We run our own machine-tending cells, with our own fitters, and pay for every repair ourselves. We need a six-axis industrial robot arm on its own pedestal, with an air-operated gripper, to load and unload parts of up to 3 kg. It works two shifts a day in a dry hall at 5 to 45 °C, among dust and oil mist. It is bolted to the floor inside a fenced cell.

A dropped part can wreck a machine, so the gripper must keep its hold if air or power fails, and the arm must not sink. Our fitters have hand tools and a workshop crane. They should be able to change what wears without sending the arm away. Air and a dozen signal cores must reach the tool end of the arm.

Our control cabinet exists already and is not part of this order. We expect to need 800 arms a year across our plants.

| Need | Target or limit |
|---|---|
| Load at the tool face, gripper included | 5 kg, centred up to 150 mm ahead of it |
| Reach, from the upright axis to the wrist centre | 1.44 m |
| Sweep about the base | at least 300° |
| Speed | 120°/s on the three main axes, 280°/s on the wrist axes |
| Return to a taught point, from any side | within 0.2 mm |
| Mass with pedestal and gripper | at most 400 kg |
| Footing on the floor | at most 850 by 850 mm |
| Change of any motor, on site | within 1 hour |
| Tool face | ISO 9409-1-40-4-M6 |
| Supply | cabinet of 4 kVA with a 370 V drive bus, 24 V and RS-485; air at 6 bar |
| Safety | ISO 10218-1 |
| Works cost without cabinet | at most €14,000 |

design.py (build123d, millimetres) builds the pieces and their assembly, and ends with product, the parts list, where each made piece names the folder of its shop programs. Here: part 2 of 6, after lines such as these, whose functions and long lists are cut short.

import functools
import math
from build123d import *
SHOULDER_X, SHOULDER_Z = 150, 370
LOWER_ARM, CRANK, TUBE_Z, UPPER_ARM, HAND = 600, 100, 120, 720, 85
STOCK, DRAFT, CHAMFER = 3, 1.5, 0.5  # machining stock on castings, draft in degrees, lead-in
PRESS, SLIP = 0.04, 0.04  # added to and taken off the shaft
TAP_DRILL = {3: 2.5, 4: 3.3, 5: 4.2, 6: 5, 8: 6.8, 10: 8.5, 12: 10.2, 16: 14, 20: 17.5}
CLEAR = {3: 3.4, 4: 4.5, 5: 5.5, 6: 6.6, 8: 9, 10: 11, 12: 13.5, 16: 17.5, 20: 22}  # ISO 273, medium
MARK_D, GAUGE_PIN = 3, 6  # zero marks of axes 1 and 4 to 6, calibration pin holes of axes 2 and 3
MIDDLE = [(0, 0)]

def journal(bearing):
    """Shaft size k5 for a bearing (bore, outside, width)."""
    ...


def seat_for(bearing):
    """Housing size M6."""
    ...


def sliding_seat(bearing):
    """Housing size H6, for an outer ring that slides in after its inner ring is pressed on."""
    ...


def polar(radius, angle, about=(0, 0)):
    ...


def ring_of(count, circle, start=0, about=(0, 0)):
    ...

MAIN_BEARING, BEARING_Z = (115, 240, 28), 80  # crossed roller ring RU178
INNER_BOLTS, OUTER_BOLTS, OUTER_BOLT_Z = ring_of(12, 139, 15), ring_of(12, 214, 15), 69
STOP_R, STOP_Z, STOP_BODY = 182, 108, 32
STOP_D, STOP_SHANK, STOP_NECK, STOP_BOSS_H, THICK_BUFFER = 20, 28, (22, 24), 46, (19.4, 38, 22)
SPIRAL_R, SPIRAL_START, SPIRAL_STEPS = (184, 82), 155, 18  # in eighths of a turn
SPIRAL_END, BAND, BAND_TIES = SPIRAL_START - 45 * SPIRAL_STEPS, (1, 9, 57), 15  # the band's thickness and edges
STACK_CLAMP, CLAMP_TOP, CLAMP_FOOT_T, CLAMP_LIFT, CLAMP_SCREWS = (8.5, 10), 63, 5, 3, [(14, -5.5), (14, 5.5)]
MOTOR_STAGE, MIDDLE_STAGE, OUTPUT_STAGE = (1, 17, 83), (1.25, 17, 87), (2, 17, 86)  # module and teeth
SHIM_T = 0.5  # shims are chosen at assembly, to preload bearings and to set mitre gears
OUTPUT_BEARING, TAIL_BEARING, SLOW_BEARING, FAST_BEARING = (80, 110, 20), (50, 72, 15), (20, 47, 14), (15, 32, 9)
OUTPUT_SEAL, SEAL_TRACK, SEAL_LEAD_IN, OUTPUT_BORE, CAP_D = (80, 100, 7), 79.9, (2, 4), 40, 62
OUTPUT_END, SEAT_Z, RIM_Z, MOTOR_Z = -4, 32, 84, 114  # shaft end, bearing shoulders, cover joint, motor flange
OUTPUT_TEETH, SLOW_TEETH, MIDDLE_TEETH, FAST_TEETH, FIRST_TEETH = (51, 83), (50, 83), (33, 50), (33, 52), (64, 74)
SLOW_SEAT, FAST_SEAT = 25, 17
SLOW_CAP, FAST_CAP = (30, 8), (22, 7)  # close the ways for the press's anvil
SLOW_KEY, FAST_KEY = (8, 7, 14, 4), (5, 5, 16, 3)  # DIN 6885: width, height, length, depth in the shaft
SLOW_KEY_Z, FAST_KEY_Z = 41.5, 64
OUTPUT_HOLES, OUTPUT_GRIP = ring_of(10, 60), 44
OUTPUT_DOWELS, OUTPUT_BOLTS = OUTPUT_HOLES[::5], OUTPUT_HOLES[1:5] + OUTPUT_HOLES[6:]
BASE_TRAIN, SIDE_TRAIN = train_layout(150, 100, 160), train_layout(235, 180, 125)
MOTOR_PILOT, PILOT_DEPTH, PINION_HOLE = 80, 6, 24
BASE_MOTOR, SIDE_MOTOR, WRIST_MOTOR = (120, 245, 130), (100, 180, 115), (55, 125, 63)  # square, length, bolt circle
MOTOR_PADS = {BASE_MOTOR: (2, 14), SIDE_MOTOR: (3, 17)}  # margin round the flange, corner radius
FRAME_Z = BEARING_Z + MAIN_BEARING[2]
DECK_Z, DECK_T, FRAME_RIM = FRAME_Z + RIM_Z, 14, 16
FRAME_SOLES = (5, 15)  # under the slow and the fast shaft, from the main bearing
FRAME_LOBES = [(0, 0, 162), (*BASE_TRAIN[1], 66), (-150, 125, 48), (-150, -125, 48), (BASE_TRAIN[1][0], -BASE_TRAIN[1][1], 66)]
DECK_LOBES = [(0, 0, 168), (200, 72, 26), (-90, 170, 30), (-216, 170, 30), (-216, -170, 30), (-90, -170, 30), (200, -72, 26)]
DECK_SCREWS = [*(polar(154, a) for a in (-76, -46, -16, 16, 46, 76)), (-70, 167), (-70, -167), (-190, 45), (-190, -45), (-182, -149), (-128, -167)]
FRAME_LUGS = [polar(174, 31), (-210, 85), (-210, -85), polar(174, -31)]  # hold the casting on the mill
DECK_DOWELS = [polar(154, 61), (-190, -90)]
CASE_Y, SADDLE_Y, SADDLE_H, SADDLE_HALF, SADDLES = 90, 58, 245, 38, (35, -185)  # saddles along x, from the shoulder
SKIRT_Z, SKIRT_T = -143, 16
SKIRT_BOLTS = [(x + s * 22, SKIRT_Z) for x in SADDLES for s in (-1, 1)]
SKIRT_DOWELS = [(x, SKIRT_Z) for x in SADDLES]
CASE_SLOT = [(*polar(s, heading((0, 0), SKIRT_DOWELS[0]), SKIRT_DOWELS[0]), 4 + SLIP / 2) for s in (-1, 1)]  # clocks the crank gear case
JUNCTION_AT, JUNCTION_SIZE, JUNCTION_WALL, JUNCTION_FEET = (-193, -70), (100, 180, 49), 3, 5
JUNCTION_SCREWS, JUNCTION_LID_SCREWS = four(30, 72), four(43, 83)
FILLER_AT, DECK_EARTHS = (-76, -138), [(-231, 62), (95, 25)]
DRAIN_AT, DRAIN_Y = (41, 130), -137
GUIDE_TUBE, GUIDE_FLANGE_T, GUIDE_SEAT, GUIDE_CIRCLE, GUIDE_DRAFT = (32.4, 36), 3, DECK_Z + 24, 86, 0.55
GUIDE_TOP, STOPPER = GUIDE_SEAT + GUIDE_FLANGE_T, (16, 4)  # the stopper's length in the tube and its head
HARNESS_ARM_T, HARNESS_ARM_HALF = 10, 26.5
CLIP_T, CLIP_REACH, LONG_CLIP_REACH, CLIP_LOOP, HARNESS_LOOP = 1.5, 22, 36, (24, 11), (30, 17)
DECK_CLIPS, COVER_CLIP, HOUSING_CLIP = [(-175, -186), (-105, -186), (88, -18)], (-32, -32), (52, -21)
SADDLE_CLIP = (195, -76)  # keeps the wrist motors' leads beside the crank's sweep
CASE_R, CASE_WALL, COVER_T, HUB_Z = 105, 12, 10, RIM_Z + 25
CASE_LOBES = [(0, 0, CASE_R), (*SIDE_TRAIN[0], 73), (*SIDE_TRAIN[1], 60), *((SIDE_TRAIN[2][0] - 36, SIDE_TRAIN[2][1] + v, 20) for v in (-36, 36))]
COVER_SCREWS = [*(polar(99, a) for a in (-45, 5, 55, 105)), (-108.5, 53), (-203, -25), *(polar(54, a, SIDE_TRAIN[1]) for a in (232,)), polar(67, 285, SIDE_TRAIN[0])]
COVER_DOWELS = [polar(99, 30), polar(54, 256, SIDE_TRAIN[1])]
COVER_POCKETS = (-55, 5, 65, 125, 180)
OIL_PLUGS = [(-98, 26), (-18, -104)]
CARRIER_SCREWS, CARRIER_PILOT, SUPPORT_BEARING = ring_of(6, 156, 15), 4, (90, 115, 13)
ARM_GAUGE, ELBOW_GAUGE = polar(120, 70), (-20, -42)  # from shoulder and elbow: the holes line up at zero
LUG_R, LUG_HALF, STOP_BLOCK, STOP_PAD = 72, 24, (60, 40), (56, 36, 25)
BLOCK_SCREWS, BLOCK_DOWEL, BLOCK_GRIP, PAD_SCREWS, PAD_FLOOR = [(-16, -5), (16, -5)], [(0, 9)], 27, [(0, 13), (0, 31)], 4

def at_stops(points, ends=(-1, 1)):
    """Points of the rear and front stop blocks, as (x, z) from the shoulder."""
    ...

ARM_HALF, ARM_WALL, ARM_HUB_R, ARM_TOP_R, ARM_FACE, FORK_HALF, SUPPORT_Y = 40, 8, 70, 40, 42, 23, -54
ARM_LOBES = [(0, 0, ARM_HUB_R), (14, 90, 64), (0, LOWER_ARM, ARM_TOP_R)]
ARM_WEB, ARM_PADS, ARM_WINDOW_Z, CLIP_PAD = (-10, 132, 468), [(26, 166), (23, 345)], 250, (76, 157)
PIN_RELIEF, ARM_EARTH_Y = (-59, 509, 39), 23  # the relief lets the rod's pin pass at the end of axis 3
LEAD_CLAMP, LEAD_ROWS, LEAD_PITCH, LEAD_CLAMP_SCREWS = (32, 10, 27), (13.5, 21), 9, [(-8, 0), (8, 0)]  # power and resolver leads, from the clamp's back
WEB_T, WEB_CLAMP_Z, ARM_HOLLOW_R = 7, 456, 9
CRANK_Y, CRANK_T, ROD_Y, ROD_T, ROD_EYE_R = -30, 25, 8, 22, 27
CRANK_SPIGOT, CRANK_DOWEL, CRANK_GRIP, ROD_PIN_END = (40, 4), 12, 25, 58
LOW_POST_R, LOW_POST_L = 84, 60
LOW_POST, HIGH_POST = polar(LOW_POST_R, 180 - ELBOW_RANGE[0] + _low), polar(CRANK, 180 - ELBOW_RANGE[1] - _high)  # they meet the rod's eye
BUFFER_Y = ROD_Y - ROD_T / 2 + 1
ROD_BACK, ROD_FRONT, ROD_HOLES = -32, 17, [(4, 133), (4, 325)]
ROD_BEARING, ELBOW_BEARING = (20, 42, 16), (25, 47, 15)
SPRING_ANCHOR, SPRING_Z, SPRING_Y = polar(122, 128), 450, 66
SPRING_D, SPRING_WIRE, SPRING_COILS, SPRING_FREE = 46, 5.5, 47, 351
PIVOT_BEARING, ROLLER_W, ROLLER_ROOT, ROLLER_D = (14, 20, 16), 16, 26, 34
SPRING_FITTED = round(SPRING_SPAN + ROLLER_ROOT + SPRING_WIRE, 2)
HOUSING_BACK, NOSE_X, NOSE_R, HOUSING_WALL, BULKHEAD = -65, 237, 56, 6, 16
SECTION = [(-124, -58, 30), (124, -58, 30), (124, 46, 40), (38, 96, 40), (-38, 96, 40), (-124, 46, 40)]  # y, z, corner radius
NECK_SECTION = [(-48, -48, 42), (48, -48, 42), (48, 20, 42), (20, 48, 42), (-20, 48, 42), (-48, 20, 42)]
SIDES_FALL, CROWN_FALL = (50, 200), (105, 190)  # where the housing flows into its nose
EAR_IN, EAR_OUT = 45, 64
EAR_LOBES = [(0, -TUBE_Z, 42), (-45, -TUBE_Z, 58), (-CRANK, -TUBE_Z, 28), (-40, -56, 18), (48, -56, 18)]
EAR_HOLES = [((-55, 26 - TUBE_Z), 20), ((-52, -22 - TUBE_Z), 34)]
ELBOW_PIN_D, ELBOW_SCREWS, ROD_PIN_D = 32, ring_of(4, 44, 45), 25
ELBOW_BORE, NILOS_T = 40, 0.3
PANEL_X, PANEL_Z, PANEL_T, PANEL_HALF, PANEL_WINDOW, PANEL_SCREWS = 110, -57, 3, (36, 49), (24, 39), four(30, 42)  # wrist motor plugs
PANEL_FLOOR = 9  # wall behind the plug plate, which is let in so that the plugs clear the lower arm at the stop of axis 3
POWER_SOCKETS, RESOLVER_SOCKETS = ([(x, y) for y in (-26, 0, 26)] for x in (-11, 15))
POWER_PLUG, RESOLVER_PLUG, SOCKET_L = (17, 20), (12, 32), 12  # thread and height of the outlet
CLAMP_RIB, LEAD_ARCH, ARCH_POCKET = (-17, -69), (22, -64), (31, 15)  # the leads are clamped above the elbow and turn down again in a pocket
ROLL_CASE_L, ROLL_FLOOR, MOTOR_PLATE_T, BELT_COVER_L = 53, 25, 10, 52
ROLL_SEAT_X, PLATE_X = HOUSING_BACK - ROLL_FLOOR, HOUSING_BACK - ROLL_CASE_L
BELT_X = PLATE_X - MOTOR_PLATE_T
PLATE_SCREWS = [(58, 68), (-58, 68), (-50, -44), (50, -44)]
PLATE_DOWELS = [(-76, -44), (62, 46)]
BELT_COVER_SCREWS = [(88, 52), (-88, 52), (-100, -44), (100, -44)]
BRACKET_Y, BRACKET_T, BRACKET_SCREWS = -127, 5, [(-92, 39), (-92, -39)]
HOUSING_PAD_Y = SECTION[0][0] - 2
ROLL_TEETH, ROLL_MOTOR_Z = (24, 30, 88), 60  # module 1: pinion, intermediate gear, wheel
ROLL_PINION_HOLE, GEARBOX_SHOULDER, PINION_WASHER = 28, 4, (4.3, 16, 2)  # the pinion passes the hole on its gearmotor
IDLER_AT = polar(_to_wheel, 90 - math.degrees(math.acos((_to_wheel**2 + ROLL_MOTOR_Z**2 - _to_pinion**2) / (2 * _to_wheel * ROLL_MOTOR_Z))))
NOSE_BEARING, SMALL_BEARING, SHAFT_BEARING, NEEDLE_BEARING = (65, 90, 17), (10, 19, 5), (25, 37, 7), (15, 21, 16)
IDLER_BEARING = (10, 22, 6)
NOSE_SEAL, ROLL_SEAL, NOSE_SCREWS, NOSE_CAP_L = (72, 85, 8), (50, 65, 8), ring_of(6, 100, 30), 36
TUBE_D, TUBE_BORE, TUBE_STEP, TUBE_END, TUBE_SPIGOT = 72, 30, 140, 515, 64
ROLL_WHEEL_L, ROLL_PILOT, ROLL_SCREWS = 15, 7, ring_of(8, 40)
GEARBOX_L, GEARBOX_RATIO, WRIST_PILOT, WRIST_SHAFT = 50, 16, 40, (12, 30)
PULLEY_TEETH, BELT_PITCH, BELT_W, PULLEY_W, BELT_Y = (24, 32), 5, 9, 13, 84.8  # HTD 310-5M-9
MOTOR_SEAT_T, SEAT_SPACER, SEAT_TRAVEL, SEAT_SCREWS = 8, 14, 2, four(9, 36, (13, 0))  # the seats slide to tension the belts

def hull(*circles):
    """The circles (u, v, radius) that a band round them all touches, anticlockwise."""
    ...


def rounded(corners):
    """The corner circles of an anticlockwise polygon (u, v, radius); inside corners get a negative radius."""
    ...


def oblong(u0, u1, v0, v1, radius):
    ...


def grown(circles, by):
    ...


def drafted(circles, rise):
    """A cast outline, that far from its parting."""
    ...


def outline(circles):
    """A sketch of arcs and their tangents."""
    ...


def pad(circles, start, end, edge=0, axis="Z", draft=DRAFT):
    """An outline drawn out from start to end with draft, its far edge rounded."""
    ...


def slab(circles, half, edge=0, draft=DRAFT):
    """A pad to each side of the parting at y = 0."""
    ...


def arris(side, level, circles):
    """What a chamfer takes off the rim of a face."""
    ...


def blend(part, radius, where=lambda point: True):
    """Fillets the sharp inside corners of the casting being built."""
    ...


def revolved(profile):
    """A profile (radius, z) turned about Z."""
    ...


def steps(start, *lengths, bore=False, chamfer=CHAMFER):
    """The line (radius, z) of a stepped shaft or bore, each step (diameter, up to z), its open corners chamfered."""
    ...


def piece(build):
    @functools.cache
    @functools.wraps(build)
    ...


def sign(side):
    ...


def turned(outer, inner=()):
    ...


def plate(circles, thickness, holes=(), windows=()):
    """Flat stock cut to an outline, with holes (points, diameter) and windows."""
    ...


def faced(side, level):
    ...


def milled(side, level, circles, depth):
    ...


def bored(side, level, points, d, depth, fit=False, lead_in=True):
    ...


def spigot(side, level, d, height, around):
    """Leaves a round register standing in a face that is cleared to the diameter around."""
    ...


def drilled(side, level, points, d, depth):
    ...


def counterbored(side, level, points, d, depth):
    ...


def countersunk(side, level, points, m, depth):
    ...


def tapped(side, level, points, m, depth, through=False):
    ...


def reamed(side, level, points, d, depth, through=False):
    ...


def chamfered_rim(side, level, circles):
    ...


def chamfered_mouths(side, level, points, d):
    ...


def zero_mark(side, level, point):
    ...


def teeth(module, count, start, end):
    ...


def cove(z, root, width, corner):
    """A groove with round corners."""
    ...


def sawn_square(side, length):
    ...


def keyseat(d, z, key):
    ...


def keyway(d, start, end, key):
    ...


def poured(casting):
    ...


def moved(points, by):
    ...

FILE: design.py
# ================================================================ turning frame
def lower_seats(level, centres):
    """The three bearing seats in the floor of a gear case whose output face lies at level."""
    top = level + SEAT_Z - 1
    bored("+Z", top, MIDDLE, seat_for(OUTPUT_BEARING), OUTPUT_BEARING[2] - 1, fit=True)
    for point, bearing in zip(centres, (SLOW_BEARING, FAST_BEARING)):
        bored("+Z", top, [point], seat_for(bearing), bearing[2] - 1, fit=True)
        bored("+Z", top + 1 - bearing[2], [point], bearing[1] - 6, 1)


def anvil_ways(level, centres, soles=(0, 0)):
    """Bores under the pinion shafts. Through them an anvil backs the lower inner ring and the shaft, so that pressing loads no balls."""
    for point, sole, bearing, cap in zip(centres, soles, (SLOW_BEARING, FAST_BEARING), (SLOW_CAP, FAST_CAP)):
        bored("-Z", level + sole, [point], cap[0], SEAT_Z - bearing[2] - sole, fit=True)


def upper_seats(level, centres):
    """The three bearing seats in the joint face of a cover."""
    bored("-Z", level, MIDDLE, seat_for(TAIL_BEARING), TAIL_BEARING[2] + SHIM_T, fit=True)
    for point, bearing in zip(centres, (SLOW_BEARING, FAST_BEARING)):
        bored("-Z", level, [point], sliding_seat(bearing), bearing[2] + 0.3, fit=True)
        bored("-Z", level + bearing[2] + 0.3, [point], bearing[1] - 6, 0.7)


def motor_pad(centres, motor):
    (u, v), (margin, corner) = centres[2], MOTOR_PADS[motor]
    half = motor[0] / 2 + margin
    return oblong(u - half, u + half, v - half, v + half, corner)


def motor_seat(level, centres, motor):
    chamfered_rim("+Z", level, drafted(motor_pad(centres, motor), MOTOR_Z - RIM_Z + STOCK))
    bored("+Z", level, [centres[2]], MOTOR_PILOT, PILOT_DEPTH, fit=True)
    drilled("+Z", level - PILOT_DEPTH, [centres[2]], PINION_HOLE, MOTOR_Z - RIM_Z - PILOT_DEPTH)
    tapped("+Z", level, ring_of(4, motor[2], 45, centres[2]), 8, 12)


@functools.cache
def frame_casting():
    """A bowl that flares from the main bearing to the deck, parted at its rim."""
    slow, fast, _ = BASE_TRAIN
    top, knee, neck, seats = DECK_Z + STOCK, DECK_Z - 19, FRAME_Z + FRAME_SOLES[0], FRAME_Z + SEAT_Z - 1
    foot = [(u * 0.1, v * 0.1, 96 + r * 0.1) for u, v, r in FRAME_LOBES]
    with BuildPart() as room:
        loft([Pos(Z=z) * outline(grown(c, by)) for z, c, by in ((neck + 10, foot, -3), (knee + 3, FRAME_LOBES, -FRAME_RIM - 0.6), (top, FRAME_LOBES, -FRAME_RIM))], ruled=True)
        add(pad([(0, 0, 82)], neck, seats, 2), mode=Mode.SUBTRACT)
        add(pad([(*slow, 35)], neck, seats, 2), mode=Mode.SUBTRACT)
        add(pad([(*slow, 61)], top, seats, 2))
        add(pad([(*fast, 47)], top, FRAME_Z + FIRST_TEETH[0] - 4, 2))
        add(pad([(*fast, 25)], top, seats, 2))
        add(pad(grown(FRAME_LOBES, -FRAME_RIM), top, top + 30, draft=5))  # print
    with BuildPart() as part:
        loft([Pos(Z=z) * outline(grown(c, by)) for z, c, by in ((neck, foot, 0), (knee, FRAME_LOBES, -0.3), (DECK_Z - 7, FRAME_LOBES, 0), (top, FRAME_LOBES, -0.3))], ruled=True)
        add(pad([(0, 0, 82)], neck + 5, FRAME_Z - 3 - STOCK))
        add(pad([(*slow, 70)], knee, seats - 9, 8))
        add(pad([(*slow, 36)], knee, neck + 3, 6))
        add(pad([(*fast, 56)], knee + 5, FRAME_Z + FIRST_TEETH[0] - 13, 8))
        add(pad([(*fast, 33)], knee, FRAME_Z + FRAME_SOLES[1], 6))
        add(pad(oblong(DRAIN_AT[0] - 15, DRAIN_AT[0] + 15, DRAIN_Y - 1, -80, 6), knee, neck + 3, 2))
        blend(part, 3)
        for u, v in FRAME_LUGS:
            add(pad([(u, v, 9), (0.88 * u, 0.88 * v, 12)], DECK_Z - 7, DECK_Z - 17))
    return part.part, [room.part]


@piece
def make_frame():
    with BuildPart() as part:
        poured(frame_casting())
        drilled("+Z", DECK_Z - 7, FRAME_LUGS, CLEAR[6], 10)
        faced("-Z", FRAME_Z - 3)
        spigot("-Z", FRAME_Z - 3, MAIN_BEARING[0] - SLIP, 3, 168)
        bored("-Z", FRAME_Z - 3, MIDDLE, OUTPUT_SEAL[1], 16, fit=True)
        tapped("-Z", FRAME_Z, INNER_BOLTS, 8, 15)
        anvil_ways(FRAME_Z, BASE_TRAIN, FRAME_SOLES)
        faced("+Z", DECK_Z)
        lower_seats(FRAME_Z, BASE_TRAIN)
        tapped("+Z", DECK_Z, DECK_SCREWS, 8, 12)
        reamed("+Z", DECK_Z, DECK_DOWELS, 8, 10)
        tapped("-Y", DRAIN_Y, [DRAIN_AT], 12, 14)
        drilled("-Y", DRAIN_Y, [DRAIN_AT], TAP_DRILL[12], 37)
        zero_mark("-Y", DRAIN_Y, (DRAIN_AT[0], DRAIN_AT[1] - 10))
    return part.part


@functools.cache
def deck_casting():
    slow, fast, _ = BASE_TRAIN
    sole, top = DECK_Z - STOCK, DECK_Z + DECK_T
    with BuildPart() as part:
        add(pad(hull(*DECK_LOBES), sole, top, 5))
        add(pad(hull((0, 0, 52), (*slow, 36)), sole, GUIDE_SEAT + 2, 3))
        add(pad([(*fast, 28)], sole, DECK_Z + 22, 4))
        add(pad(motor_pad(BASE_TRAIN, BASE_MOTOR), sole, FRAME_Z + MOTOR_Z + STOCK))
        add(pad([(STOP_R, 0, 34)], sole, DECK_Z + STOP_BOSS_H + 2, 5))
        for x in SADDLES:
            for y in (SADDLE_Y, -CASE_Y - STOCK - 1):
                add(pad(oblong(SHOULDER_X + x - SADDLE_HALF, SHOULDER_X + x + SADDLE_HALF, y, y + CASE_Y + STOCK + 1 - SADDLE_Y, 7), sole, SADDLE_H, 3))
        blend(part, 3)
    return part.part, []


@piece
def make_deck():
    motor = BASE_TRAIN[2]
    top, flange, half = DECK_Z + DECK_T, FRAME_Z + MOTOR_Z, BASE_MOTOR[0] / 2 + 4
    with BuildPart() as part:
        poured(deck_casting())
        milled("+Z", flange + STOCK, oblong(motor[0] - half, motor[0] + half, motor[1] - half, motor[1] + half, 14), STOCK)
        for x in SADDLES:
            for y in (CASE_Y, -CASE_Y - 26):
                milled("+Z", SADDLE_H, oblong(SHOULDER_X + x - SADDLE_HALF - 8, SHOULDER_X + x + SADDLE_HALF + 12, y, y + 26, 11), SADDLE_H - top - 3)
        motor_seat(flange, BASE_TRAIN, BASE_MOTOR)
        bored("+Z", GUIDE_SEAT + 2, MIDDLE, 104, 2)
        tapped("+Z", GUIDE_SEAT, ring_of(3, GUIDE_CIRCLE, SPIRAL_END), 4, 10)
        counterbored("+Z", DECK_Z + STOP_BOSS_H + 2, [(STOP_R, 0)], 38, 2)
        counterbored("+Z", top + 1, DECK_SCREWS, 15, 5)
        drilled("+Z", top - 4, DECK_SCREWS, CLEAR[8], 10)
        counterbored("+Z", top + 1, [FILLER_AT], 20, 3)
        tapped("+Z", top - 2, [FILLER_AT], 12, DECK_T - 2, through=True)
        tapped("+Z", top, moved(JUNCTION_SCREWS, JUNCTION_AT), 5, 9)
        tapped("+Z", top, DECK_CLIPS + DECK_EARTHS, 5, 8)
        tapped("+Z", SADDLE_H, [SADDLE_CLIP], 5, 8)
        faced("-Z", DECK_Z)
        chamfered_rim("-Z", DECK_Z, drafted(hull(*DECK_LOBES), STOCK))
        upper_seats(DECK_Z, BASE_TRAIN)
        bored("-Z", DECK_Z + TAIL_BEARING[2] + SHIM_T, MIDDLE, CAP_D, 10, fit=True)
        reamed("-Z", DECK_Z, DECK_DOWELS, 8, DECK_T, through=True)
        bored("-Z", DECK_Z, [(STOP_R, 0)], STOP_SHANK, STOP_BOSS_H + 3, fit=True)
        for side, dowels in (("+Y", SKIRT_DOWELS), ("-Y", SKIRT_DOWELS[:1])):
            tapped(side, sign(side) * CASE_Y, moved(SKIRT_BOLTS, (SHOULDER_X, SHOULDER_Z)), 10, 22)
            reamed(side, sign(side) * CASE_Y, moved(dowels, (SHOULDER_X, SHOULDER_Z)), 8, 10)
    return part.part


@piece
def make_stop_pin():
    """In a runaway its mild steel neck bends, at 6 to 11 kN and with about 110 MPa in the deck. It takes the arm's 130 J in 15 degrees, and is then renewed."""
    shoulder, end = DECK_Z - STOP_Z, DECK_Z - STOP_Z + STOP_BOSS_H - 1
    with BuildPart() as part:
        turned(steps(0, (STOP_D, THICK_BUFFER[2]), (STOP_BODY, shoulder), (STOP_SHANK - SLIP, end)))
        cove(shoulder - 4 - STOP_NECK[1] / 2, *STOP_NECK, 4)
        tapped("+Z", end, MIDDLE, 8, 20)
    return part.part


def guide_flare(z):
    return (z - CLAMP_TOP) * math.tan(math.radians(GUIDE_DRAFT))


@piece
def make_guide_tube():
    """Turns with the frame, takes the harness untwisted through the standing output wheel and drives the harness arm. Its flange lies on sealant."""
    (bore, skin), pilot, flare = (d / 2 for d in GUIDE_TUBE), OUTPUT_BORE / 2 + 0.7, guide_flare(GUIDE_TOP)
    with BuildPart() as part:
        turned([(skin, CLAMP_TOP), (skin + flare, GUIDE_SEAT - 5), (pilot - 0.2, GUIDE_SEAT - 4), (pilot, GUIDE_SEAT), (49.95, GUIDE_SEAT), (50, GUIDE_TOP)],
               [(bore + 1, CLAMP_TOP), (bore, CLAMP_TOP + 2), (bore + flare, GUIDE_TOP - 2), (bore + flare + 2, GUIDE_TOP)])
        drilled("+Z", GUIDE_TOP, ring_of(3, GUIDE_CIRCLE), CLEAR[4], GUIDE_FLANGE_T)
        for side in ("-Y", "+Y"):
            drilled(side, sign(side) * (skin + 0.5), [(0, CLAMP_TOP + HARNESS_ARM_T / 2)], 4.1, 3)
    return part.part


@piece
def make_harness_arm():
    """Carries the spiral's inner clamp. Two screws reach into the guide tube as pins, with 45 N each at the spiral's 1.5 N m."""
    half, tip = HARNESS_ARM_HALF, SPIRAL_R[1] + 6
    with BuildPart() as part:
        plate(rounded([(-half, -half, 16), (20, -half, 20), (tip, -12, 4), (tip, 12, 4), (20, half, 20), (-half, half, 16)]), HARNESS_ARM_T, [(MIDDLE, GUIDE_TUBE[1] + 0.8)])
        tapped("+Z", HARNESS_ARM_T, [(SPIRAL_R[1] - u, v) for u, v in CLAMP_SCREWS], 4, HARNESS_ARM_T, through=True)
        for side in ("-Y", "+Y"):
            tapped(side, sign(side) * half, [(0, HARNESS_ARM_T / 2)], 4, half - GUIDE_TUBE[1] / 2, through=True)
    return part.part


# ================================================================ main gear train, three times
def output_wheel_recesses():
    """The forged hollows on both sides of the web."""
    with BuildPart() as part:
        with BuildSketch(Plane.XZ) as sketch:
            for face, out in ((OUTPUT_TEETH[0], -1), (OUTPUT_TEETH[1], 1)):
                corners = [(49, face + 3 * out), (52, face - 10 * out), (72, face - 10 * out), (75, face + 3 * out)]
                Polygon(*corners[::out], align=None)
            fillet(sketch.vertices().filter_by(lambda v: OUTPUT_TEETH[0] < v.Y < OUTPUT_TEETH[1]), 5)
        revolve(axis=Axis.Z)
    return part.part


def output_wheel_forging():
    """Parted in the middle of its rim, with five degrees of draft and 2 mm of stock."""
    (low, high), start, end = OUTPUT_TEETH, OUTPUT_END - 2, RIM_Z + TAIL_BEARING[2] + 2
    with BuildPart() as part:
        with BuildSketch(Plane.XZ) as half:
            Polygon((0, start), (42, start), (47, low - 2), (90, low - 2), (91.6, (low + high) / 2), (90, high + 2), (31, high + 2), (29, end), (0, end), align=None)
            fillet(half.vertices().filter_by(lambda v: 0 < v.X < 91 and v.X != 47), 2.5)
        revolve(axis=Axis.Z)
        add(output_wheel_recesses(), mode=Mode.SUBTRACT)
    return part.part


@piece
def make_output_wheel():
    """The seal's track is smaller than the bearing's seat, so the cone passes it without a score."""
    module, _, count = OUTPUT_STAGE
    end, lead_in = RIM_Z + TAIL_BEARING[2], [(SEAL_TRACK / 2 - SEAL_LEAD_IN[0], OUTPUT_END), (SEAL_TRACK / 2, OUTPUT_END + SEAL_LEAD_IN[1])]
    line = steps(OUTPUT_END, (SEAL_TRACK, SEAT_Z - OUTPUT_BEARING[2]), (journal(OUTPUT_BEARING), SEAT_Z), (88, OUTPUT_TEETH[0]),
                 (module * (count + 2), OUTPUT_TEETH[1]), (57, RIM_Z), (journal(TAIL_BEARING), end))
    with BuildPart() as part:
        turned(lead_in + line[2:], steps(OUTPUT_END, (OUTPUT_BORE, end), bore=True))
        add(output_wheel_recesses(), mode=Mode.SUBTRACT)
        tapped("-Z", OUTPUT_END, OUTPUT_BOLTS, 10, 20)
        reamed("-Z", OUTPUT_END, OUTPUT_DOWELS, 8, 12)
        teeth(module, count, *OUTPUT_TEETH)
    return part.part


@piece
def make_slow_shaft():
    (module, count, _), d, width = OUTPUT_STAGE, journal(SLOW_BEARING), SLOW_BEARING[2]
    with BuildPart() as part:
        turned(steps(SEAT_Z - width, (d, SEAT_Z), (SLOW_SEAT + PRESS, SLOW_TEETH[0]), (module * (count + 2), SLOW_TEETH[1]), (26, RIM_Z), (d, RIM_Z + width)))
        keyseat(SLOW_SEAT, SLOW_KEY_Z, SLOW_KEY)
        teeth(module, count, *SLOW_TEETH)
    return part.part


@piece
def make_middle_wheel():
    (module, _, count), (start, end) = MIDDLE_STAGE, MIDDLE_TEETH
    with BuildPart() as part:
        turned(steps(start, (module * (count + 2), end)), steps(start, (SLOW_SEAT, end), bore=True))
        keyway(SLOW_SEAT, start, end, SLOW_KEY)
        teeth(module, count, start, end)
    return part.part


@piece
def make_fast_shaft():
    (module, count, _), d, width = MIDDLE_STAGE, journal(FAST_BEARING), FAST_BEARING[2]
    with BuildPart() as part:
        turned(steps(SEAT_Z - width, (d, SEAT_Z), (17.5, FAST_TEETH[0]), (module * (count + 2), FAST_TEETH[1]), (FAST_SEAT + PRESS, RIM_Z), (d, RIM_Z + width), chamfer=0.3))
        keyseat(FAST_SEAT, FAST_KEY_Z, FAST_KEY)
        teeth(module, count, *FAST_TEETH)
    return part.part


@piece
def make_first_wheel():
    (module, _, count), (start, end), hub = MOTOR_STAGE, FIRST_TEETH, FAST_TEETH[1]
    with BuildPart() as part:
        turned(steps(hub, (30, start), (module * (count + 2), end)), steps(hub, (FAST_SEAT, end), bore=True))
        keyway(FAST_SEAT, hub, end, FAST_KEY)
        teeth(module, count, start, end)
    return part.part


# ================================================================ shoulder gear cases: hand 1 drives the crank, hand -1 the lower arm
def handed(points, hand):
    return [(u, hand * v, *rest) for u, v, *rest in points]


@functools.cache
def gear_case_casting(hand):
    slow, fast, _ = SIDE_TRAIN
    rim, lean = RIM_Z + STOCK, (RIM_Z + STOCK) * math.tan(math.radians(1))
    with BuildPart() as room:
        add(pad(grown(hull(*CASE_LOBES), -CASE_WALL), rim, 9, 5, draft=1))
        blocks = [(*p, 32) for p in at_stops(BLOCK_SCREWS[1:], [-1]) if hand < 0]  # the floor is thick behind the rear stop block too
        for boss in (hull((0, 0, CASE_R - 1), *blocks), hull((*slow, 35), (*fast, 27))):
            add(pad(boss, 0, SEAT_Z - 1, 3), mode=Mode.SUBTRACT)
    with BuildPart() as part:
        add(pad(grown(hull(*CASE_LOBES), lean), -STOCK, rim, draft=1))
        add(pad(hull((0, 0, CASE_R - 4), (SADDLES[0] + 24, SKIRT_Z, 17), (SADDLES[1] - 24, SKIRT_Z, 17), (SADDLES[1], -70, 17)), -STOCK, SKIRT_T + 2, 3))
        add(pad(hull((0, 0, 80), (*SPRING_ANCHOR, 15)), -STOCK, SKIRT_T + 2, 3))
        if hand < 0:
            add(pad(hull((0, 0, 80), (*ARM_GAUGE, 11)), -STOCK, SKIRT_T + 2, 3))
            add(pad(hull((0, 0, 70), *((*p, 17) for p in at_stops(BLOCK_SCREWS + BLOCK_DOWEL, [1]))), -STOCK, SEAT_Z - 2, 3))
        add(room.part, mode=Mode.SUBTRACT)
        blend(part, 3)
        if hand < 0:
            mirror(about=Plane.XZ, mode=Mode.REPLACE)
    return part.part, []

def gear_case(hand):
    floor = SEAT_Z - OUTPUT_BEARING[2]
    with BuildPart() as part:
        poured(gear_case_casting(hand))
        faced("-Z", 0)
        drilled("-Z", 0, handed(SKIRT_BOLTS, hand), CLEAR[10], SKIRT_T + 2)
        drilled("-Z", 0, handed([SPRING_ANCHOR], hand), CLEAR[8], SKIRT_T + 2)
        if hand > 0:
            milled("-Z", 0, CASE_SLOT, SKIRT_T + 2.5)
            drilled("-Z", 0, SKIRT_DOWELS[1:], CLEAR[6], SKIRT_T + 2)  # holds the casting on the mill
            tapped("-Z", 0, CARRIER_SCREWS, 6, 15)
        else:
            reamed("-Z", 0, handed(SKIRT_DOWELS, hand), 8, SKIRT_T + 2, through=True)
            tapped("-Z", 0, handed(at_stops(BLOCK_SCREWS), hand), 12, 21)
            reamed("-Z", 0, handed(at_stops(BLOCK_DOWEL), hand), 12, 16)
            reamed("-Z", 0, handed([ARM_GAUGE], hand), GAUGE_PIN, SKIRT_T + 2, through=True)
        bored("-Z", 0, MIDDLE, OUTPUT_SEAL[1] - 0.4, floor + 1, fit=True)
        anvil_ways(0, handed(SIDE_TRAIN, hand))
        faced("+Z", RIM_Z)
        chamfered_rim("+Z", RIM_Z, hull(*handed(CASE_LOBES, hand)))
        lower_seats(0, handed(SIDE_TRAIN, hand))
        bored("+Z", floor, MIDDLE, OUTPUT_SEAL[1], floor, fit=True, lead_in=False)  # finished in line with the bearing's seat
        counterbored("+Z", SKIRT_T + 5, handed(SKIRT_BOLTS + [SPRING_ANCHOR], hand), 18, 5)
        tapped("+Z", RIM_Z, handed(COVER_SCREWS, hand), 6, 12)
        reamed("+Z", RIM_Z, handed(COVER_DOWELS, hand), 6, 10)
    return part.part


@piece
def make_arm_gear_case():
    return gear_case(-1)


@piece
def make_crank_gear_case():
    return gear_case(1)


@functools.cache
def gear_cover_casting(hand):
    slow, fast, _ = SIDE_TRAIN
    sole, top = RIM_Z - STOCK, RIM_Z + COVER_T + 2
    with BuildPart() as part:
        add(pad(hull(*CASE_LOBES), sole, top))
        add(pad([(0, 0, CASE_R - 2.5)], sole, HUB_Z, 6))
        add(pad(hull((*slow, 35), (*fast, 27)), sole, HUB_Z - 3, 5))
        for angle in COVER_POCKETS:
            pocket = hull(*((*polar(r, angle + s * a), 9) for r, a in ((55, 13), (79, 17)) for s in (-1, 1)))
            add(pad(pocket, HUB_Z, RIM_Z + 8, 4, draft=8), mode=Mode.SUBTRACT)
        add(pad(motor_pad(SIDE_TRAIN, SIDE_MOTOR), sole, MOTOR_Z + STOCK))
        blend(part, 3)
        add(arris("+Z", top, drafted(hull(*CASE_LOBES), top - sole)), mode=Mode.SUBTRACT)
        if hand < 0:
            mirror(about=Plane.XZ, mode=Mode.REPLACE)
    return part.part, []


def gear_cover(hand):
    centres, seat = handed(SIDE_TRAIN, hand), RIM_Z + COVER_T
    with BuildPart() as part:
        poured(gear_cover_casting(hand))
        faced("+Z", MOTOR_Z)
        motor_seat(MOTOR_Z, centres, SIDE_MOTOR)
        counterbored("+Z", MOTOR_Z, handed(COVER_SCREWS + COVER_DOWELS, hand), 14, MOTOR_Z - seat)
        drilled("+Z", seat, handed(COVER_SCREWS, hand), CLEAR[6], COVER_T)
        counterbored("+Z", HUB_Z, handed(OIL_PLUGS, hand), 20, HUB_Z - seat)
        tapped("+Z", seat, handed(OIL_PLUGS, hand), 12, COVER_T, through=True)
        if hand > 0:
            tapped("+Z", HUB_Z, [COVER_CLIP], 5, 8)
        faced("-Z", RIM_Z)
        chamfered_rim("-Z", RIM_Z, drafted(hull(*handed(CASE_LOBES, hand)), STOCK))
        upper_seats(RIM_Z, centres)
        bored("-Z", RIM_Z + TAIL_BEARING[2] + SHIM_T, MIDDLE, CAP_D, 11, fit=True)
        reamed("-Z", RIM_Z, handed(COVER_DOWELS, hand), 6, COVER_T, through=True)
    return part.part


@piece
def make_arm_gear_cover():
    return gear_cover(-1)


@piece
def make_crank_gear_cover():
    return gear_cover(1)


@piece
def make_stop_block():
    length, side = STOP_BLOCK
    with BuildPart() as part:
        sawn_square(side, length)
        counterbored("+Z", side, BLOCK_SCREWS, 20, side - BLOCK_GRIP)
        drilled("+Z", BLOCK_GRIP, BLOCK_SCREWS, CLEAR[12], BLOCK_GRIP)
        reamed("-Z", 0, BLOCK_DOWEL, 12, 16)
        tapped("-Y", -side / 2, PAD_SCREWS, 5, 10)
    return part.part


@piece
def make_bearing_carrier():
    """Centred in the crank gear case's seal bore and screwed to it on the bench. In the arm's bearing it then centres that case."""
    seat, end = CASE_Y + SUPPORT_Y, CASE_Y + SUPPORT_Y + SUPPORT_BEARING[2] + 1
    with BuildPart() as part:
        turned(steps(-CARRIER_PILOT, (OUTPUT_SEAL[1] - SLIP, 0), (170, 7), (97, seat), (journal(SUPPORT_BEARING), end), chamfer=1),
               steps(-CARRIER_PILOT, (OUTPUT_BEARING[0] + 2, end), bore=True))
        drilled("+Z", 7, handed(CARRIER_SCREWS, -1), 7, 7)
    return part.part


@piece
def make_crank_shaft():
    length = CASE_Y + OUTPUT_END + CRANK_Y
    end = length + CRANK_SPIGOT[1]
    with BuildPart() as part:
        turned(steps(0, (OUTPUT_BEARING[0], length), (CRANK_SPIGOT[0] - SLIP, end)), steps(0, (32, length - CRANK_GRIP), (CLEAR[20], end), bore=True))
        counterbored("+Z", length, OUTPUT_BOLTS, 17, length - OUTPUT_GRIP)
        reamed("+Z", length, OUTPUT_DOWELS[1:], CRANK_DOWEL, 16)
        drilled("-Z", 0, OUTPUT_BOLTS, CLEAR[10], OUTPUT_GRIP)
        reamed("-Z", 0, OUTPUT_DOWELS, 8, 9)
    return part.part


@piece
def make_crank():
    """Centred by the shaft's spigot and clocked by one diamond pin. The bolt draws it home, and its friction carries 600 N m."""
    recess = CRANK_SPIGOT[1] + 0.5
    with BuildPart() as part:
        plate(hull((0, 0, 44), (-CRANK, 0, 22)), CRANK_T)
        bored("-Z", 0, MIDDLE, CRANK_SPIGOT[0], recess, fit=True)
        tapped("-Z", recess, MIDDLE, 20, CRANK_T - recess, through=True)
        reamed("-Z", 0, OUTPUT_DOWELS[1:], CRANK_DOWEL, 12)
        reamed("+Z", CRANK_T, [(-CRANK, 0)], ROD_BEARING[0], CRANK_T, through=True)
    return part.part


@piece
def make_crank_pin():
    d, width = journal(ROD_BEARING), ROD_BEARING[2]
    with BuildPart() as part:
        turned(steps(CRANK_Y, (d + PRESS, CRANK_Y + CRANK_T), (26, ROD_Y - width / 2), (d, ROD_Y + width / 2 - 0.5)))
        tapped("+Z", ROD_Y + width / 2 - 0.5, MIDDLE, 8, 20)
    return part.part


# ================================================================ lower arm and rod
@functools.cache
def lower_arm_casting():
    """A closed box with a fork at each end, parted at y = 0. The core leaves by both forks, the near hub, a window and the rod's groove."""
    web, low, high = ARM_WEB
    inside, half, reach = ARM_HALF - ARM_WALL, LUG_HALF + 1.5, LUG_R + STOP_PAD[0] / 2 - 1
    with BuildPart() as part:
        add(slab(hull(*ARM_LOBES), ARM_HALF, 10))
        for y in (-ARM_HALF, ARM_HALF):
            add(pad([PIN_RELIEF], y, 0, axis="Y"), mode=Mode.SUBTRACT)
        add(pad([(0, 0, ARM_HUB_R - 4)], 0, SUPPORT_Y - STOCK, axis="Y"))
        add(pad([(0, 0, 48)], 0, CASE_Y + OUTPUT_END + STOCK, axis="Y", draft=2))
        add(pad(rounded([(-half, 0, 8), (-half, -reach, 8), (0, -reach - 12, 25), (half, -reach, 8), (half, 0, 8)]), 0, CASE_Y + OUTPUT_END - 1, 2, "Y"))  # stop lug
        for s in (-1, 1):
            add(pad([(0, LOWER_ARM, 32)], 0, s * (ARM_FACE + 2), axis="Y"))
            add(pad([(0, SPRING_Z, 15)], 0, s * (ARM_FACE + 2), axis="Y"))
        add(slab(oblong(55, CLIP_PAD[0], CLIP_PAD[1] - 9, CLIP_PAD[1] + 9, 3), 29, 2, draft=0))
        for point in ARM_PADS:
            add(slab([(*point, 11)], ARM_FACE, 1))
    with BuildPart() as core:
        add(slab(hull(*grown(ARM_LOBES, -ARM_WALL), (-70, -70, 30), (-50, LOWER_ARM, 30)), inside, 4))
        add(slab(oblong(-80, 42, -140, 0, 10), inside, 4))
        add(pad([(0, 0, SUPPORT_BEARING[1] / 2 - 4 - STOCK)], 0, SUPPORT_Y - 25, axis="Y"))
        for s in (-1, 1):
            for point in ARM_PADS:  # hollows keep the wall even behind the pads
                add(pad([(*point, ARM_HOLLOW_R)], 0, s * (ARM_FACE - ARM_WALL), axis="Y"))
        with BuildSketch(Plane.YZ):  # the cheeks thicken toward the elbow
            for s in (-1, 1):
                Polygon(*[(s * (inside + 2), SPRING_Z - 60), (s * (inside + 2), LOWER_ARM + 90), (s * FORK_HALF, LOWER_ARM + 90), (s * FORK_HALF, SPRING_Z - 20)][::s], align=None)
        extrude(amount=150, both=True, mode=Mode.SUBTRACT)
        add(slab(oblong(-70, 70, LOWER_ARM - 90, LOWER_ARM + 75, 12), FORK_HALF, 4))
        add(slab(oblong(30, 105, ARM_WINDOW_Z - 45, ARM_WINDOW_Z + 45, 18), 20, 14))
        add(pad(hull(*((web + WEB_T / 2, z, WEB_T / 2) for z in (low + WEB_T / 2, high - WEB_T / 2))), -ARM_HALF, ARM_HALF, axis="Y", draft=0), mode=Mode.SUBTRACT)
    return part.part, [core.part]


@piece
def make_lower_arm():
    face, elbow = CASE_Y + OUTPUT_END, [(0, LOWER_ARM)]
    with BuildPart() as part:
        poured(lower_arm_casting())
        bored("-Y", SUPPORT_Y - STOCK, MIDDLE, 2 * ARM_HUB_R - 4, STOCK)
        bored("-Y", SUPPORT_Y, MIDDLE, sliding_seat(SUPPORT_BEARING), SUPPORT_BEARING[2] + 1, fit=True)
        bored("-Y", SUPPORT_Y + SUPPORT_BEARING[2] + 1, MIDDLE, SUPPORT_BEARING[1] - 8, 10)
        counterbored("-Y", ARM_HALF - ARM_WALL - 1, OUTPUT_BOLTS, 17, face - OUTPUT_GRIP - ARM_HALF + ARM_WALL + 1)
        tapped("+X", CLIP_PAD[0], [(y, CLIP_PAD[1]) for y in (-CLIP_REACH, ARM_EARTH_Y)], 5, 12, through=True)
        countersunk("-X", ARM_WEB[0], moved(LEAD_CLAMP_SCREWS, (0, WEB_CLAMP_Z)), 4, WEB_T)  # the rod comes close behind
        bored("+Y", face + 4, MIDDLE, 98, 4)
        drilled("+Y", face, OUTPUT_BOLTS, CLEAR[10], OUTPUT_GRIP)
        reamed("+Y", face, OUTPUT_DOWELS, 8, 9)
        reamed("-Y", ARM_HALF - ARM_WALL, [LOW_POST], STOP_D, BUFFER_Y + LOW_POST_L - ARM_HALF + ARM_WALL)
        reamed("+Y", ARM_HALF, [HIGH_POST], STOP_D, 2 * ARM_HALF, through=True)
        reamed("+Y", ARM_HALF, [ARM_GAUGE, *moved([ELBOW_GAUGE], elbow[0])], GAUGE_PIN, ARM_HALF - FORK_HALF, through=True)
        for side in ("-Y", "+Y"):
            s = sign(side)
            bored(side, s * (ARM_FACE + 2), elbow, 66, 2)
            bored(side, s * ARM_FACE, elbow, seat_for(ELBOW_BEARING), ELBOW_BEARING[2], fit=True)
            bored(side, s * (ARM_FACE - ELBOW_BEARING[2]), elbow, ELBOW_BORE, 5)
            counterbored(side, s * (ARM_FACE + 3), [(0, SPRING_Z)], 32, 3)
            tapped(side, s * ARM_FACE, [(0, SPRING_Z)], 8, ARM_FACE - FORK_HALF, through=True)
            tapped(side, s * ARM_FACE, ARM_PADS, 8, ARM_WALL, through=True)
    return part.part


@functools.cache
def parallel_rod_casting():
    half = ROD_T / 2
    with BuildPart() as part:
        add(slab(hull(*((x, z, 12) for x, ends in ((ROD_BACK + 12, (70, LOWER_ARM - 70)), (ROD_FRONT - 12, (0, LOWER_ARM)), (-13, (0, LOWER_ARM))) for z in ends)), half - 1, 7))
        for z in (0, LOWER_ARM):
            add(slab([(0, z, ROD_EYE_R)], half + 2))
    return part.part, []


@piece
def make_parallel_rod():
    eyes, half = [(0, 0), (0, LOWER_ARM)], ROD_T / 2
    with BuildPart() as part:
        poured(parallel_rod_casting())
        for side in ("-Y", "+Y"):
            bored(side, sign(side) * (half + 2), eyes, 2 * ROD_EYE_R + 3, 2)
        for eye, mouth, floor in zip(eyes, ("+Y", "-Y"), ("-Y", "+Y")):  # opposed shoulders hold the rod both ways
            bored(mouth, sign(mouth) * half, [eye], seat_for(ROD_BEARING), half + ROD_BEARING[2] / 2, fit=True)
            bored(floor, sign(floor) * half, [eye], 36, 4)
        drilled("+Y", half - 1, ROD_HOLES, 8, ROD_T - 2)
    return part.part


@piece
def make_rod_pin():
    d, width = journal(ROD_BEARING), ROD_BEARING[2]
    with BuildPart() as part:
        turned(steps(-EAR_OUT - 5, (34, -EAR_OUT), (ROD_PIN_D + PRESS, -EAR_IN), (ROD_PIN_D - 0.5, ROD_Y - width / 2), (d, ROD_Y + width / 2),
                     (ROD_BEARING[0] - SLIP / 2, ROD_PIN_END)))
        tapped("+Z", ROD_PIN_END, MIDDLE, 8, 16)
    return part.part


@piece
def make_rod_pin_sleeve():
    """Fits both the pin and the far ear, so that the two ears share the rod's force."""
    start = ROD_Y + ROD_BEARING[2] / 2
    with BuildPart() as part:
        turned(steps(start, (ROD_PIN_D - SLIP / 2, EAR_OUT + 1)), steps(start, (CLEAR[8], EAR_OUT + 1), bore=True))
        reamed("-Z", start, MIDDLE, ROD_BEARING[0], ROD_PIN_END + 0.5 - start)
    return part.part


# ================================================================ balancing springs
@piece
def make_balancing_spring():
    mean = SPRING_D - SPRING_WIRE
    with BuildPart() as part:
        with BuildSketch(Plane.XY.offset(mean)):
            Circle(SPRING_D / 2)
            Circle(SPRING_D / 2 - SPRING_WIRE, mode=Mode.SUBTRACT)
        extrude(amount=SPRING_FITTED / 2 - mean)
        with BuildLine(Plane.XZ) as hook:
            CenterArc((0, mean / 2), mean / 2, 0, -180)
            Line((-mean / 2, mean / 2), (-mean / 2, mean + SPRING_WIRE))
        with BuildSketch(Plane.XY.offset(mean / 2)), Locations((mean / 2, 0)):
            Circle((SPRING_WIRE - SLIP) / 2)
        sweep(path=hook.line)
        split(bisect_by=Plane.XY)  # ends at the wire's middle, where the length is taken
        mirror(about=Plane.XY.offset(SPRING_FITTED / 2))
    return part.part


@piece
def make_spring_roller():
    with BuildPart() as part:
        turned(steps(-ROLLER_W / 2, (ROLLER_D, ROLLER_W / 2)), steps(-ROLLER_W / 2, (PIVOT_BEARING[1], ROLLER_W / 2), bore=True))
        cove(0, ROLLER_ROOT, SPRING_WIRE + 1, (SPRING_WIRE + 1) / 2)
    return part.part


@piece
def make_pivot_sleeve():
    """Hardened and ground: the needles of the spring's roller run on it."""
    shoulder = SPRING_Y - ROLLER_W / 2 - ARM_FACE
    with BuildPart() as part:
        turned(steps(0, (22, shoulder - 0.5), (PIVOT_BEARING[0], shoulder + ROLLER_W + 0.5), chamfer=0.3))
        drilled("+Z", shoulder + ROLLER_W + 0.5, MIDDLE, 8.2, shoulder + ROLLER_W + 0.5)
    return part.part


# ================================================================ upper arm
def housing_section(x, by=0):
    """The housing's section at x, crowned at the parting for draft."""
    shares = [min(max((x - start) / (end - start), 0), 1) for start, end in (SIDES_FALL, CROWN_FALL)]
    across, high = (t * t * (3 - 2 * t) for t in shares)
    corners = []
    for k, (wide, neck) in enumerate(zip(SECTION, NECK_SECTION)):
        eased = (high, high, high) if k in (3, 4) else (across, across if k > 1 else high, across)
        corners.append(tuple(a + (b - a) * t for a, b, t in zip(wide, neck, eased)))
    sole, ridge = (corners[k][1] + s * 0.025 * corners[k][0] for k, s in ((1, -1), (3, 1)))
    return Plane.YZ.offset(x) * outline(grown(rounded([corners[0], (0, sole, 20), *corners[1:4], (0, ridge, 20), *corners[4:]]), by))


def housing_body(start, end, by=0):
    with BuildPart() as part:
        loft([housing_section(start + (end - start) * k / 16, by) for k in range(17)])
    return part.part


def along_x(profile):
    return Rot(Y=90) * revolved(profile)


@functools.cache
def elbow_housing_casting():
    """Parted at y = 0. One core runs from the motor openings out through the nose, one stands between the ears."""
    back, wall, half = HOUSING_BACK - STOCK, HOUSING_WALL, WRIST_MOTOR[0] / 2 + 3.5
    with BuildPart() as part:
        add(housing_body(back - 4, SIDES_FALL[1]))
        add(slab(oblong(back - 3, 400, -200, 200, 10), 130, draft=1.2), mode=Mode.INTERSECT)
        add(along_x([(0, 100), (NOSE_R - 1, 100), (NOSE_R, NOSE_X + STOCK), (0, NOSE_X + STOCK + 1.5)]))
        blend(part, 12, lambda point: 150 < point.X < 200)
        add(slab(hull(*EAR_LOBES), EAR_OUT - 2, 8))
        for x, radius in ((0, 32), (-CRANK, 21)):
            add(slab([(x, -TUBE_Z, radius)], EAR_OUT + 2))
        add(slab(oblong(PANEL_X - PANEL_HALF[0] - 1, PANEL_X + PANEL_HALF[0] + 1, PANEL_Z - STOCK, -40, 5), PANEL_HALF[1] + 1, 3))
        add(pad(oblong(HOUSING_CLIP[0] - 21, HOUSING_CLIP[0] + 21, -55, HOUSING_CLIP[1] + 11, 7), 0, HOUSING_PAD_Y, 2, "Y"))
    with BuildPart() as room:
        add(housing_body(HOUSING_BACK + BULKHEAD, CROWN_FALL[1], -wall))
        add(along_x([(0, 100), (46, 100), (46, NOSE_X - 40), (39, NOSE_X - 28), (39, NOSE_X + 40), (0, NOSE_X + 42)]))
        add(slab(oblong(back - 45, 0, -half - 2, half + 2, 8), BELT_Y + half, 4, draft=1))
        add(slab(oblong(back - 44, -40, -half - 4, ROLL_MOTOR_Z + half + 1, 8), half, 4, draft=1))
        add(pad(oblong(HOUSING_CLIP[0] - 15, HOUSING_CLIP[0] + 15, -46, HOUSING_CLIP[1] - 7, 4), -80, HOUSING_PAD_Y + wall + 1, 3, "Y"))  # hollows the clip's pad
        add(slab(oblong(PANEL_X - PANEL_HALF[0] - 2 * wall, PANEL_X + PANEL_HALF[0] + wall, -70, PANEL_Z + PANEL_FLOOR, 8), PANEL_HALF[1] + 2 * wall, 4), mode=Mode.SUBTRACT)
        add(slab(oblong(PANEL_X - PANEL_WINDOW[0] + 2, PANEL_X + PANEL_WINDOW[0] - 2, PANEL_Z + STOCK, -20, 4), PANEL_WINDOW[1] - 4, 3))
        add(slab([(*LEAD_ARCH, ARCH_POCKET[0] + 5)], ARCH_POCKET[1] + wall, 8), mode=Mode.SUBTRACT)
    with BuildPart() as gap:
        add(slab(oblong(-CRANK - 60, 72, -TUBE_Z - 90, SECTION[0][1] - 3.5, 10), EAR_IN, 6))
        add(slab([(*LEAD_ARCH, ARCH_POCKET[0])], ARCH_POCKET[1], 3))
        add(pad(oblong(CLAMP_RIB[0] - WEB_T, CLAMP_RIB[0], CLAMP_RIB[1] - 7, -50, 2), -EAR_OUT, EAR_OUT, axis="Y", draft=0), mode=Mode.SUBTRACT)
    return part.part, [room.part, gap.part]


@piece
def make_elbow_housing():
    elbow, rod = [(0, -TUBE_Z)], [(-CRANK, -TUBE_Z)]
    ear = EAR_OUT - EAR_IN
    with BuildPart() as part:
        poured(elbow_housing_casting())
        for side in ("-Y", "+Y"):
            s = sign(side)
            bored(side, s * (EAR_OUT + 2), elbow, 64, 2)
            bored(side, s * (EAR_OUT + 2), rod, 42, 2)
            bored(side, s * EAR_OUT, elbow, ELBOW_PIN_D, ear + 1, fit=True)
            bored(side, s * EAR_OUT, rod, ROD_PIN_D, ear + 1, fit=True)
            tapped(side, s * EAR_OUT, moved(ELBOW_SCREWS, elbow[0]), 5, 12)
            for point, d in EAR_HOLES:
                counterbored(side, s * EAR_OUT, [point], d, ear + 1)
                chamfered_mouths(side, s * (EAR_OUT - 2), [point], d)
        milled("-X", HOUSING_BACK - 14, oblong(-136, 136, -66, 110, 12), 14)
        tapped("-X", HOUSING_BACK, PLATE_SCREWS, 6, BULKHEAD, through=True)
        reamed("-X", HOUSING_BACK, PLATE_DOWELS, 6, 9)
        faced("+X", NOSE_X)
        bored("+X", NOSE_X, MIDDLE, seat_for(NOSE_BEARING), NOSE_BEARING[2], fit=True)
        bored("+X", NOSE_X - NOSE_BEARING[2], MIDDLE, 82, 16)
        tapped("+X", NOSE_X, NOSE_SCREWS, 4, 10)
        reamed("+Y", EAR_OUT - 2, moved([ELBOW_GAUGE], elbow[0]), GAUGE_PIN, ear, through=True)
        tapped("-Y", HOUSING_PAD_Y, [HOUSING_CLIP], 5, 9, through=True)
        drilled("-X", CLAMP_RIB[0] - WEB_T, moved(LEAD_CLAMP_SCREWS, (0, CLAMP_RIB[1])), CLEAR[4], WEB_T)
        for level, (u, v), corner, depth in ((PANEL_Z - 5, [half + 6 for half in PANEL_HALF], 11, 5), (PANEL_Z, PANEL_WINDOW, 9, 18)):
            milled("-Z", level, oblong(PANEL_X - u, PANEL_X + u, -v, v, corner), depth)
        tapped("-Z", PANEL_Z, moved(PANEL_SCREWS, (PANEL_X, 0)), 4, PANEL_FLOOR + 2, through=True)
    return part.part


@piece
def make_elbow_pin():
    d, width, under = journal(ELBOW_BEARING), ELBOW_BEARING[2], EAR_OUT + SHIM_T
    with BuildPart() as part:
        turned(steps(ARM_FACE - width + 0.5, (d, ARM_FACE + NILOS_T), (ELBOW_PIN_D - SLIP, under), (56, under + 6)))
        drilled("+Z", under + 6, ELBOW_SCREWS, CLEAR[5], 6)
        tapped("+Z", under + 6, MIDDLE, 12, 18)  # for a puller
    return part.part


def shim(bore, outside, screws, m):
    with BuildPart() as part:
        plate([(0, 0, outside / 2)], SHIM_T, [(MIDDLE, bore + 0.5), (screws, CLEAR[m])])
    return part.part


@piece
def make_elbow_shim():
    return shim(ELBOW_PIN_D, 55, ELBOW_SCREWS, 5)


@piece
def make_roll_shim():
    """Sets the preload of the tube's two bearings."""
    return shim(TUBE_BORE, TAIL_BEARING[0] - 1, ROLL_SCREWS, 5)


@piece
def make_plug_plate():
    u, v = PANEL_HALF
    with BuildPart() as part:
        plate(oblong(-u, u, -v, v, 4), PANEL_T, [(POWER_SOCKETS, POWER_PLUG[0] + 0.3), (RESOLVER_SOCKETS, RESOLVER_PLUG[0] + 0.3), (PANEL_SCREWS, CLEAR[4])])
    return part.part


@functools.cache
def roll_gear_case_casting():
    front, back, half = HOUSING_BACK + STOCK, PLATE_X - STOCK, WRIST_MOTOR[0] / 2 + 3
    with BuildPart() as part:
        add(pad(grown(rounded(SECTION), 1), front, back, axis="X", draft=1))
        add(pad(oblong(BRACKET_Y - STOCK - 1, -100, -48, 48, 6), front, back, axis="X", draft=1))
        add(pad(hull((0, 0, 49), (0, ROLL_MOTOR_Z, 19), (*IDLER_AT, 20)), back, ROLL_SEAT_X, 2, "X"), mode=Mode.SUBTRACT)
        for y in (-BELT_Y, BELT_Y):
            add(pad(oblong(y - half, y + half, -half, half, 7), back, front, axis="X", draft=1), mode=Mode.SUBTRACT)
    return part.part, []


@piece
def make_roll_gear_case():
    motor = (0, ROLL_MOTOR_Z)
    with BuildPart() as part:
        poured(roll_gear_case_casting())
        faced("+X", HOUSING_BACK)
        bored("+X", HOUSING_BACK, [motor], WRIST_PILOT, 3, fit=True)
        bored("+X", HOUSING_BACK - 3, [motor], ROLL_PINION_HOLE, ROLL_FLOOR - 2)
        bored("+X", HOUSING_BACK, MIDDLE, ROLL_SEAL[1], ROLL_FLOOR - TAIL_BEARING[2] + 1, fit=True)
        tapped("+X", HOUSING_BACK, ring_of(4, WRIST_MOTOR[2], 45, motor), 4, 10)
        faced("-X", PLATE_X)
        bored("-X", ROLL_SEAT_X, MIDDLE, seat_for(TAIL_BEARING), TAIL_BEARING[2], fit=True)
        bored("-X", ROLL_SEAT_X, [IDLER_AT], sliding_seat(IDLER_BEARING), IDLER_BEARING[2], fit=True)
        counterbored("-X", ROLL_SEAT_X + IDLER_BEARING[2], [IDLER_AT], 16, 1)
        drilled("-X", PLATE_X, PLATE_SCREWS, CLEAR[6], ROLL_CASE_L)
        reamed("-X", PLATE_X, PLATE_DOWELS, 6, ROLL_CASE_L, through=True)
        faced("-Y", BRACKET_Y)
        tapped("-Y", BRACKET_Y, BRACKET_SCREWS, 6, 16)
    return part.part


@piece
def make_motor_plate():
    """Its top closes the roll gears. Motors 5 and 6 come out backward through its windows."""
    top, half = MOTOR_PLATE_T, WRIST_MOTOR[0] / 2 + SEAT_TRAVEL + 0.5
    with BuildPart() as part:
        plate(rounded(SECTION), top, windows=[oblong(y - half, y + half, -half, half, 5) for y in (-BELT_Y, BELT_Y)])
        bored("+Z", top, MIDDLE, seat_for(SHAFT_BEARING), SHAFT_BEARING[2], fit=True)
        bored("+Z", top - SHAFT_BEARING[2], MIDDLE, SHAFT_BEARING[1] - 3, 4)
        bored("+Z", top, [IDLER_AT], sliding_seat(IDLER_BEARING), IDLER_BEARING[2] + 0.3, fit=True)
        counterbored("+Z", top - IDLER_BEARING[2] - 0.3, [IDLER_AT], 16, 0.7)
        drilled("+Z", top, PLATE_SCREWS, CLEAR[6], top)
        reamed("+Z", top, PLATE_DOWELS, 6, top, through=True)
        tapped("+Z", top, [(s * (BELT_Y - u), v) for s in (-1, 1) for u, v in SEAT_SCREWS], 5, top, through=True)
        tapped("+Z", top, BELT_COVER_SCREWS, 5, top, through=True)
    return part.part


@piece
def make_motor_seat():
    top, motor_screws = MOTOR_SEAT_T, ring_of(4, WRIST_MOTOR[2], 45)
    slots = [[(u + s * SEAT_TRAVEL, v, CLEAR[5] / 2) for s in (-1, 1)] for u, v in SEAT_SCREWS]
    with BuildPart() as part:
        plate(hull(*grown(sum(slots, []), 3.5), *((*p, 5) for p in motor_screws)), top)
        bored("+Z", top, MIDDLE, WRIST_PILOT, top + 1, fit=True)
        for slot in slots:
            milled("+Z", top, slot, top + 0.5)
        tapped("+Z", top, motor_screws, 4, top, through=True)
    return part.part

@functools.cache
def belt_cover_casting():
    rim, back = BELT_X + 2, BELT_X - BELT_COVER_L
    with BuildPart() as room:
        add(pad(grown(rounded(SECTION), -4.5), rim, back + 4.5, 6, "X"))
        for y, z in BELT_COVER_SCREWS:
            add(pad(hull((y, z, 9), (1.2 * y, 1.5 * z, 12)), back, rim, axis="X"), mode=Mode.SUBTRACT)
        add(pad(grown(rounded(SECTION), -24), rim, rim + 25, axis="X", draft=5))  # print
    return pad(rounded(SECTION), rim, back, 10, "X"), [room.part]
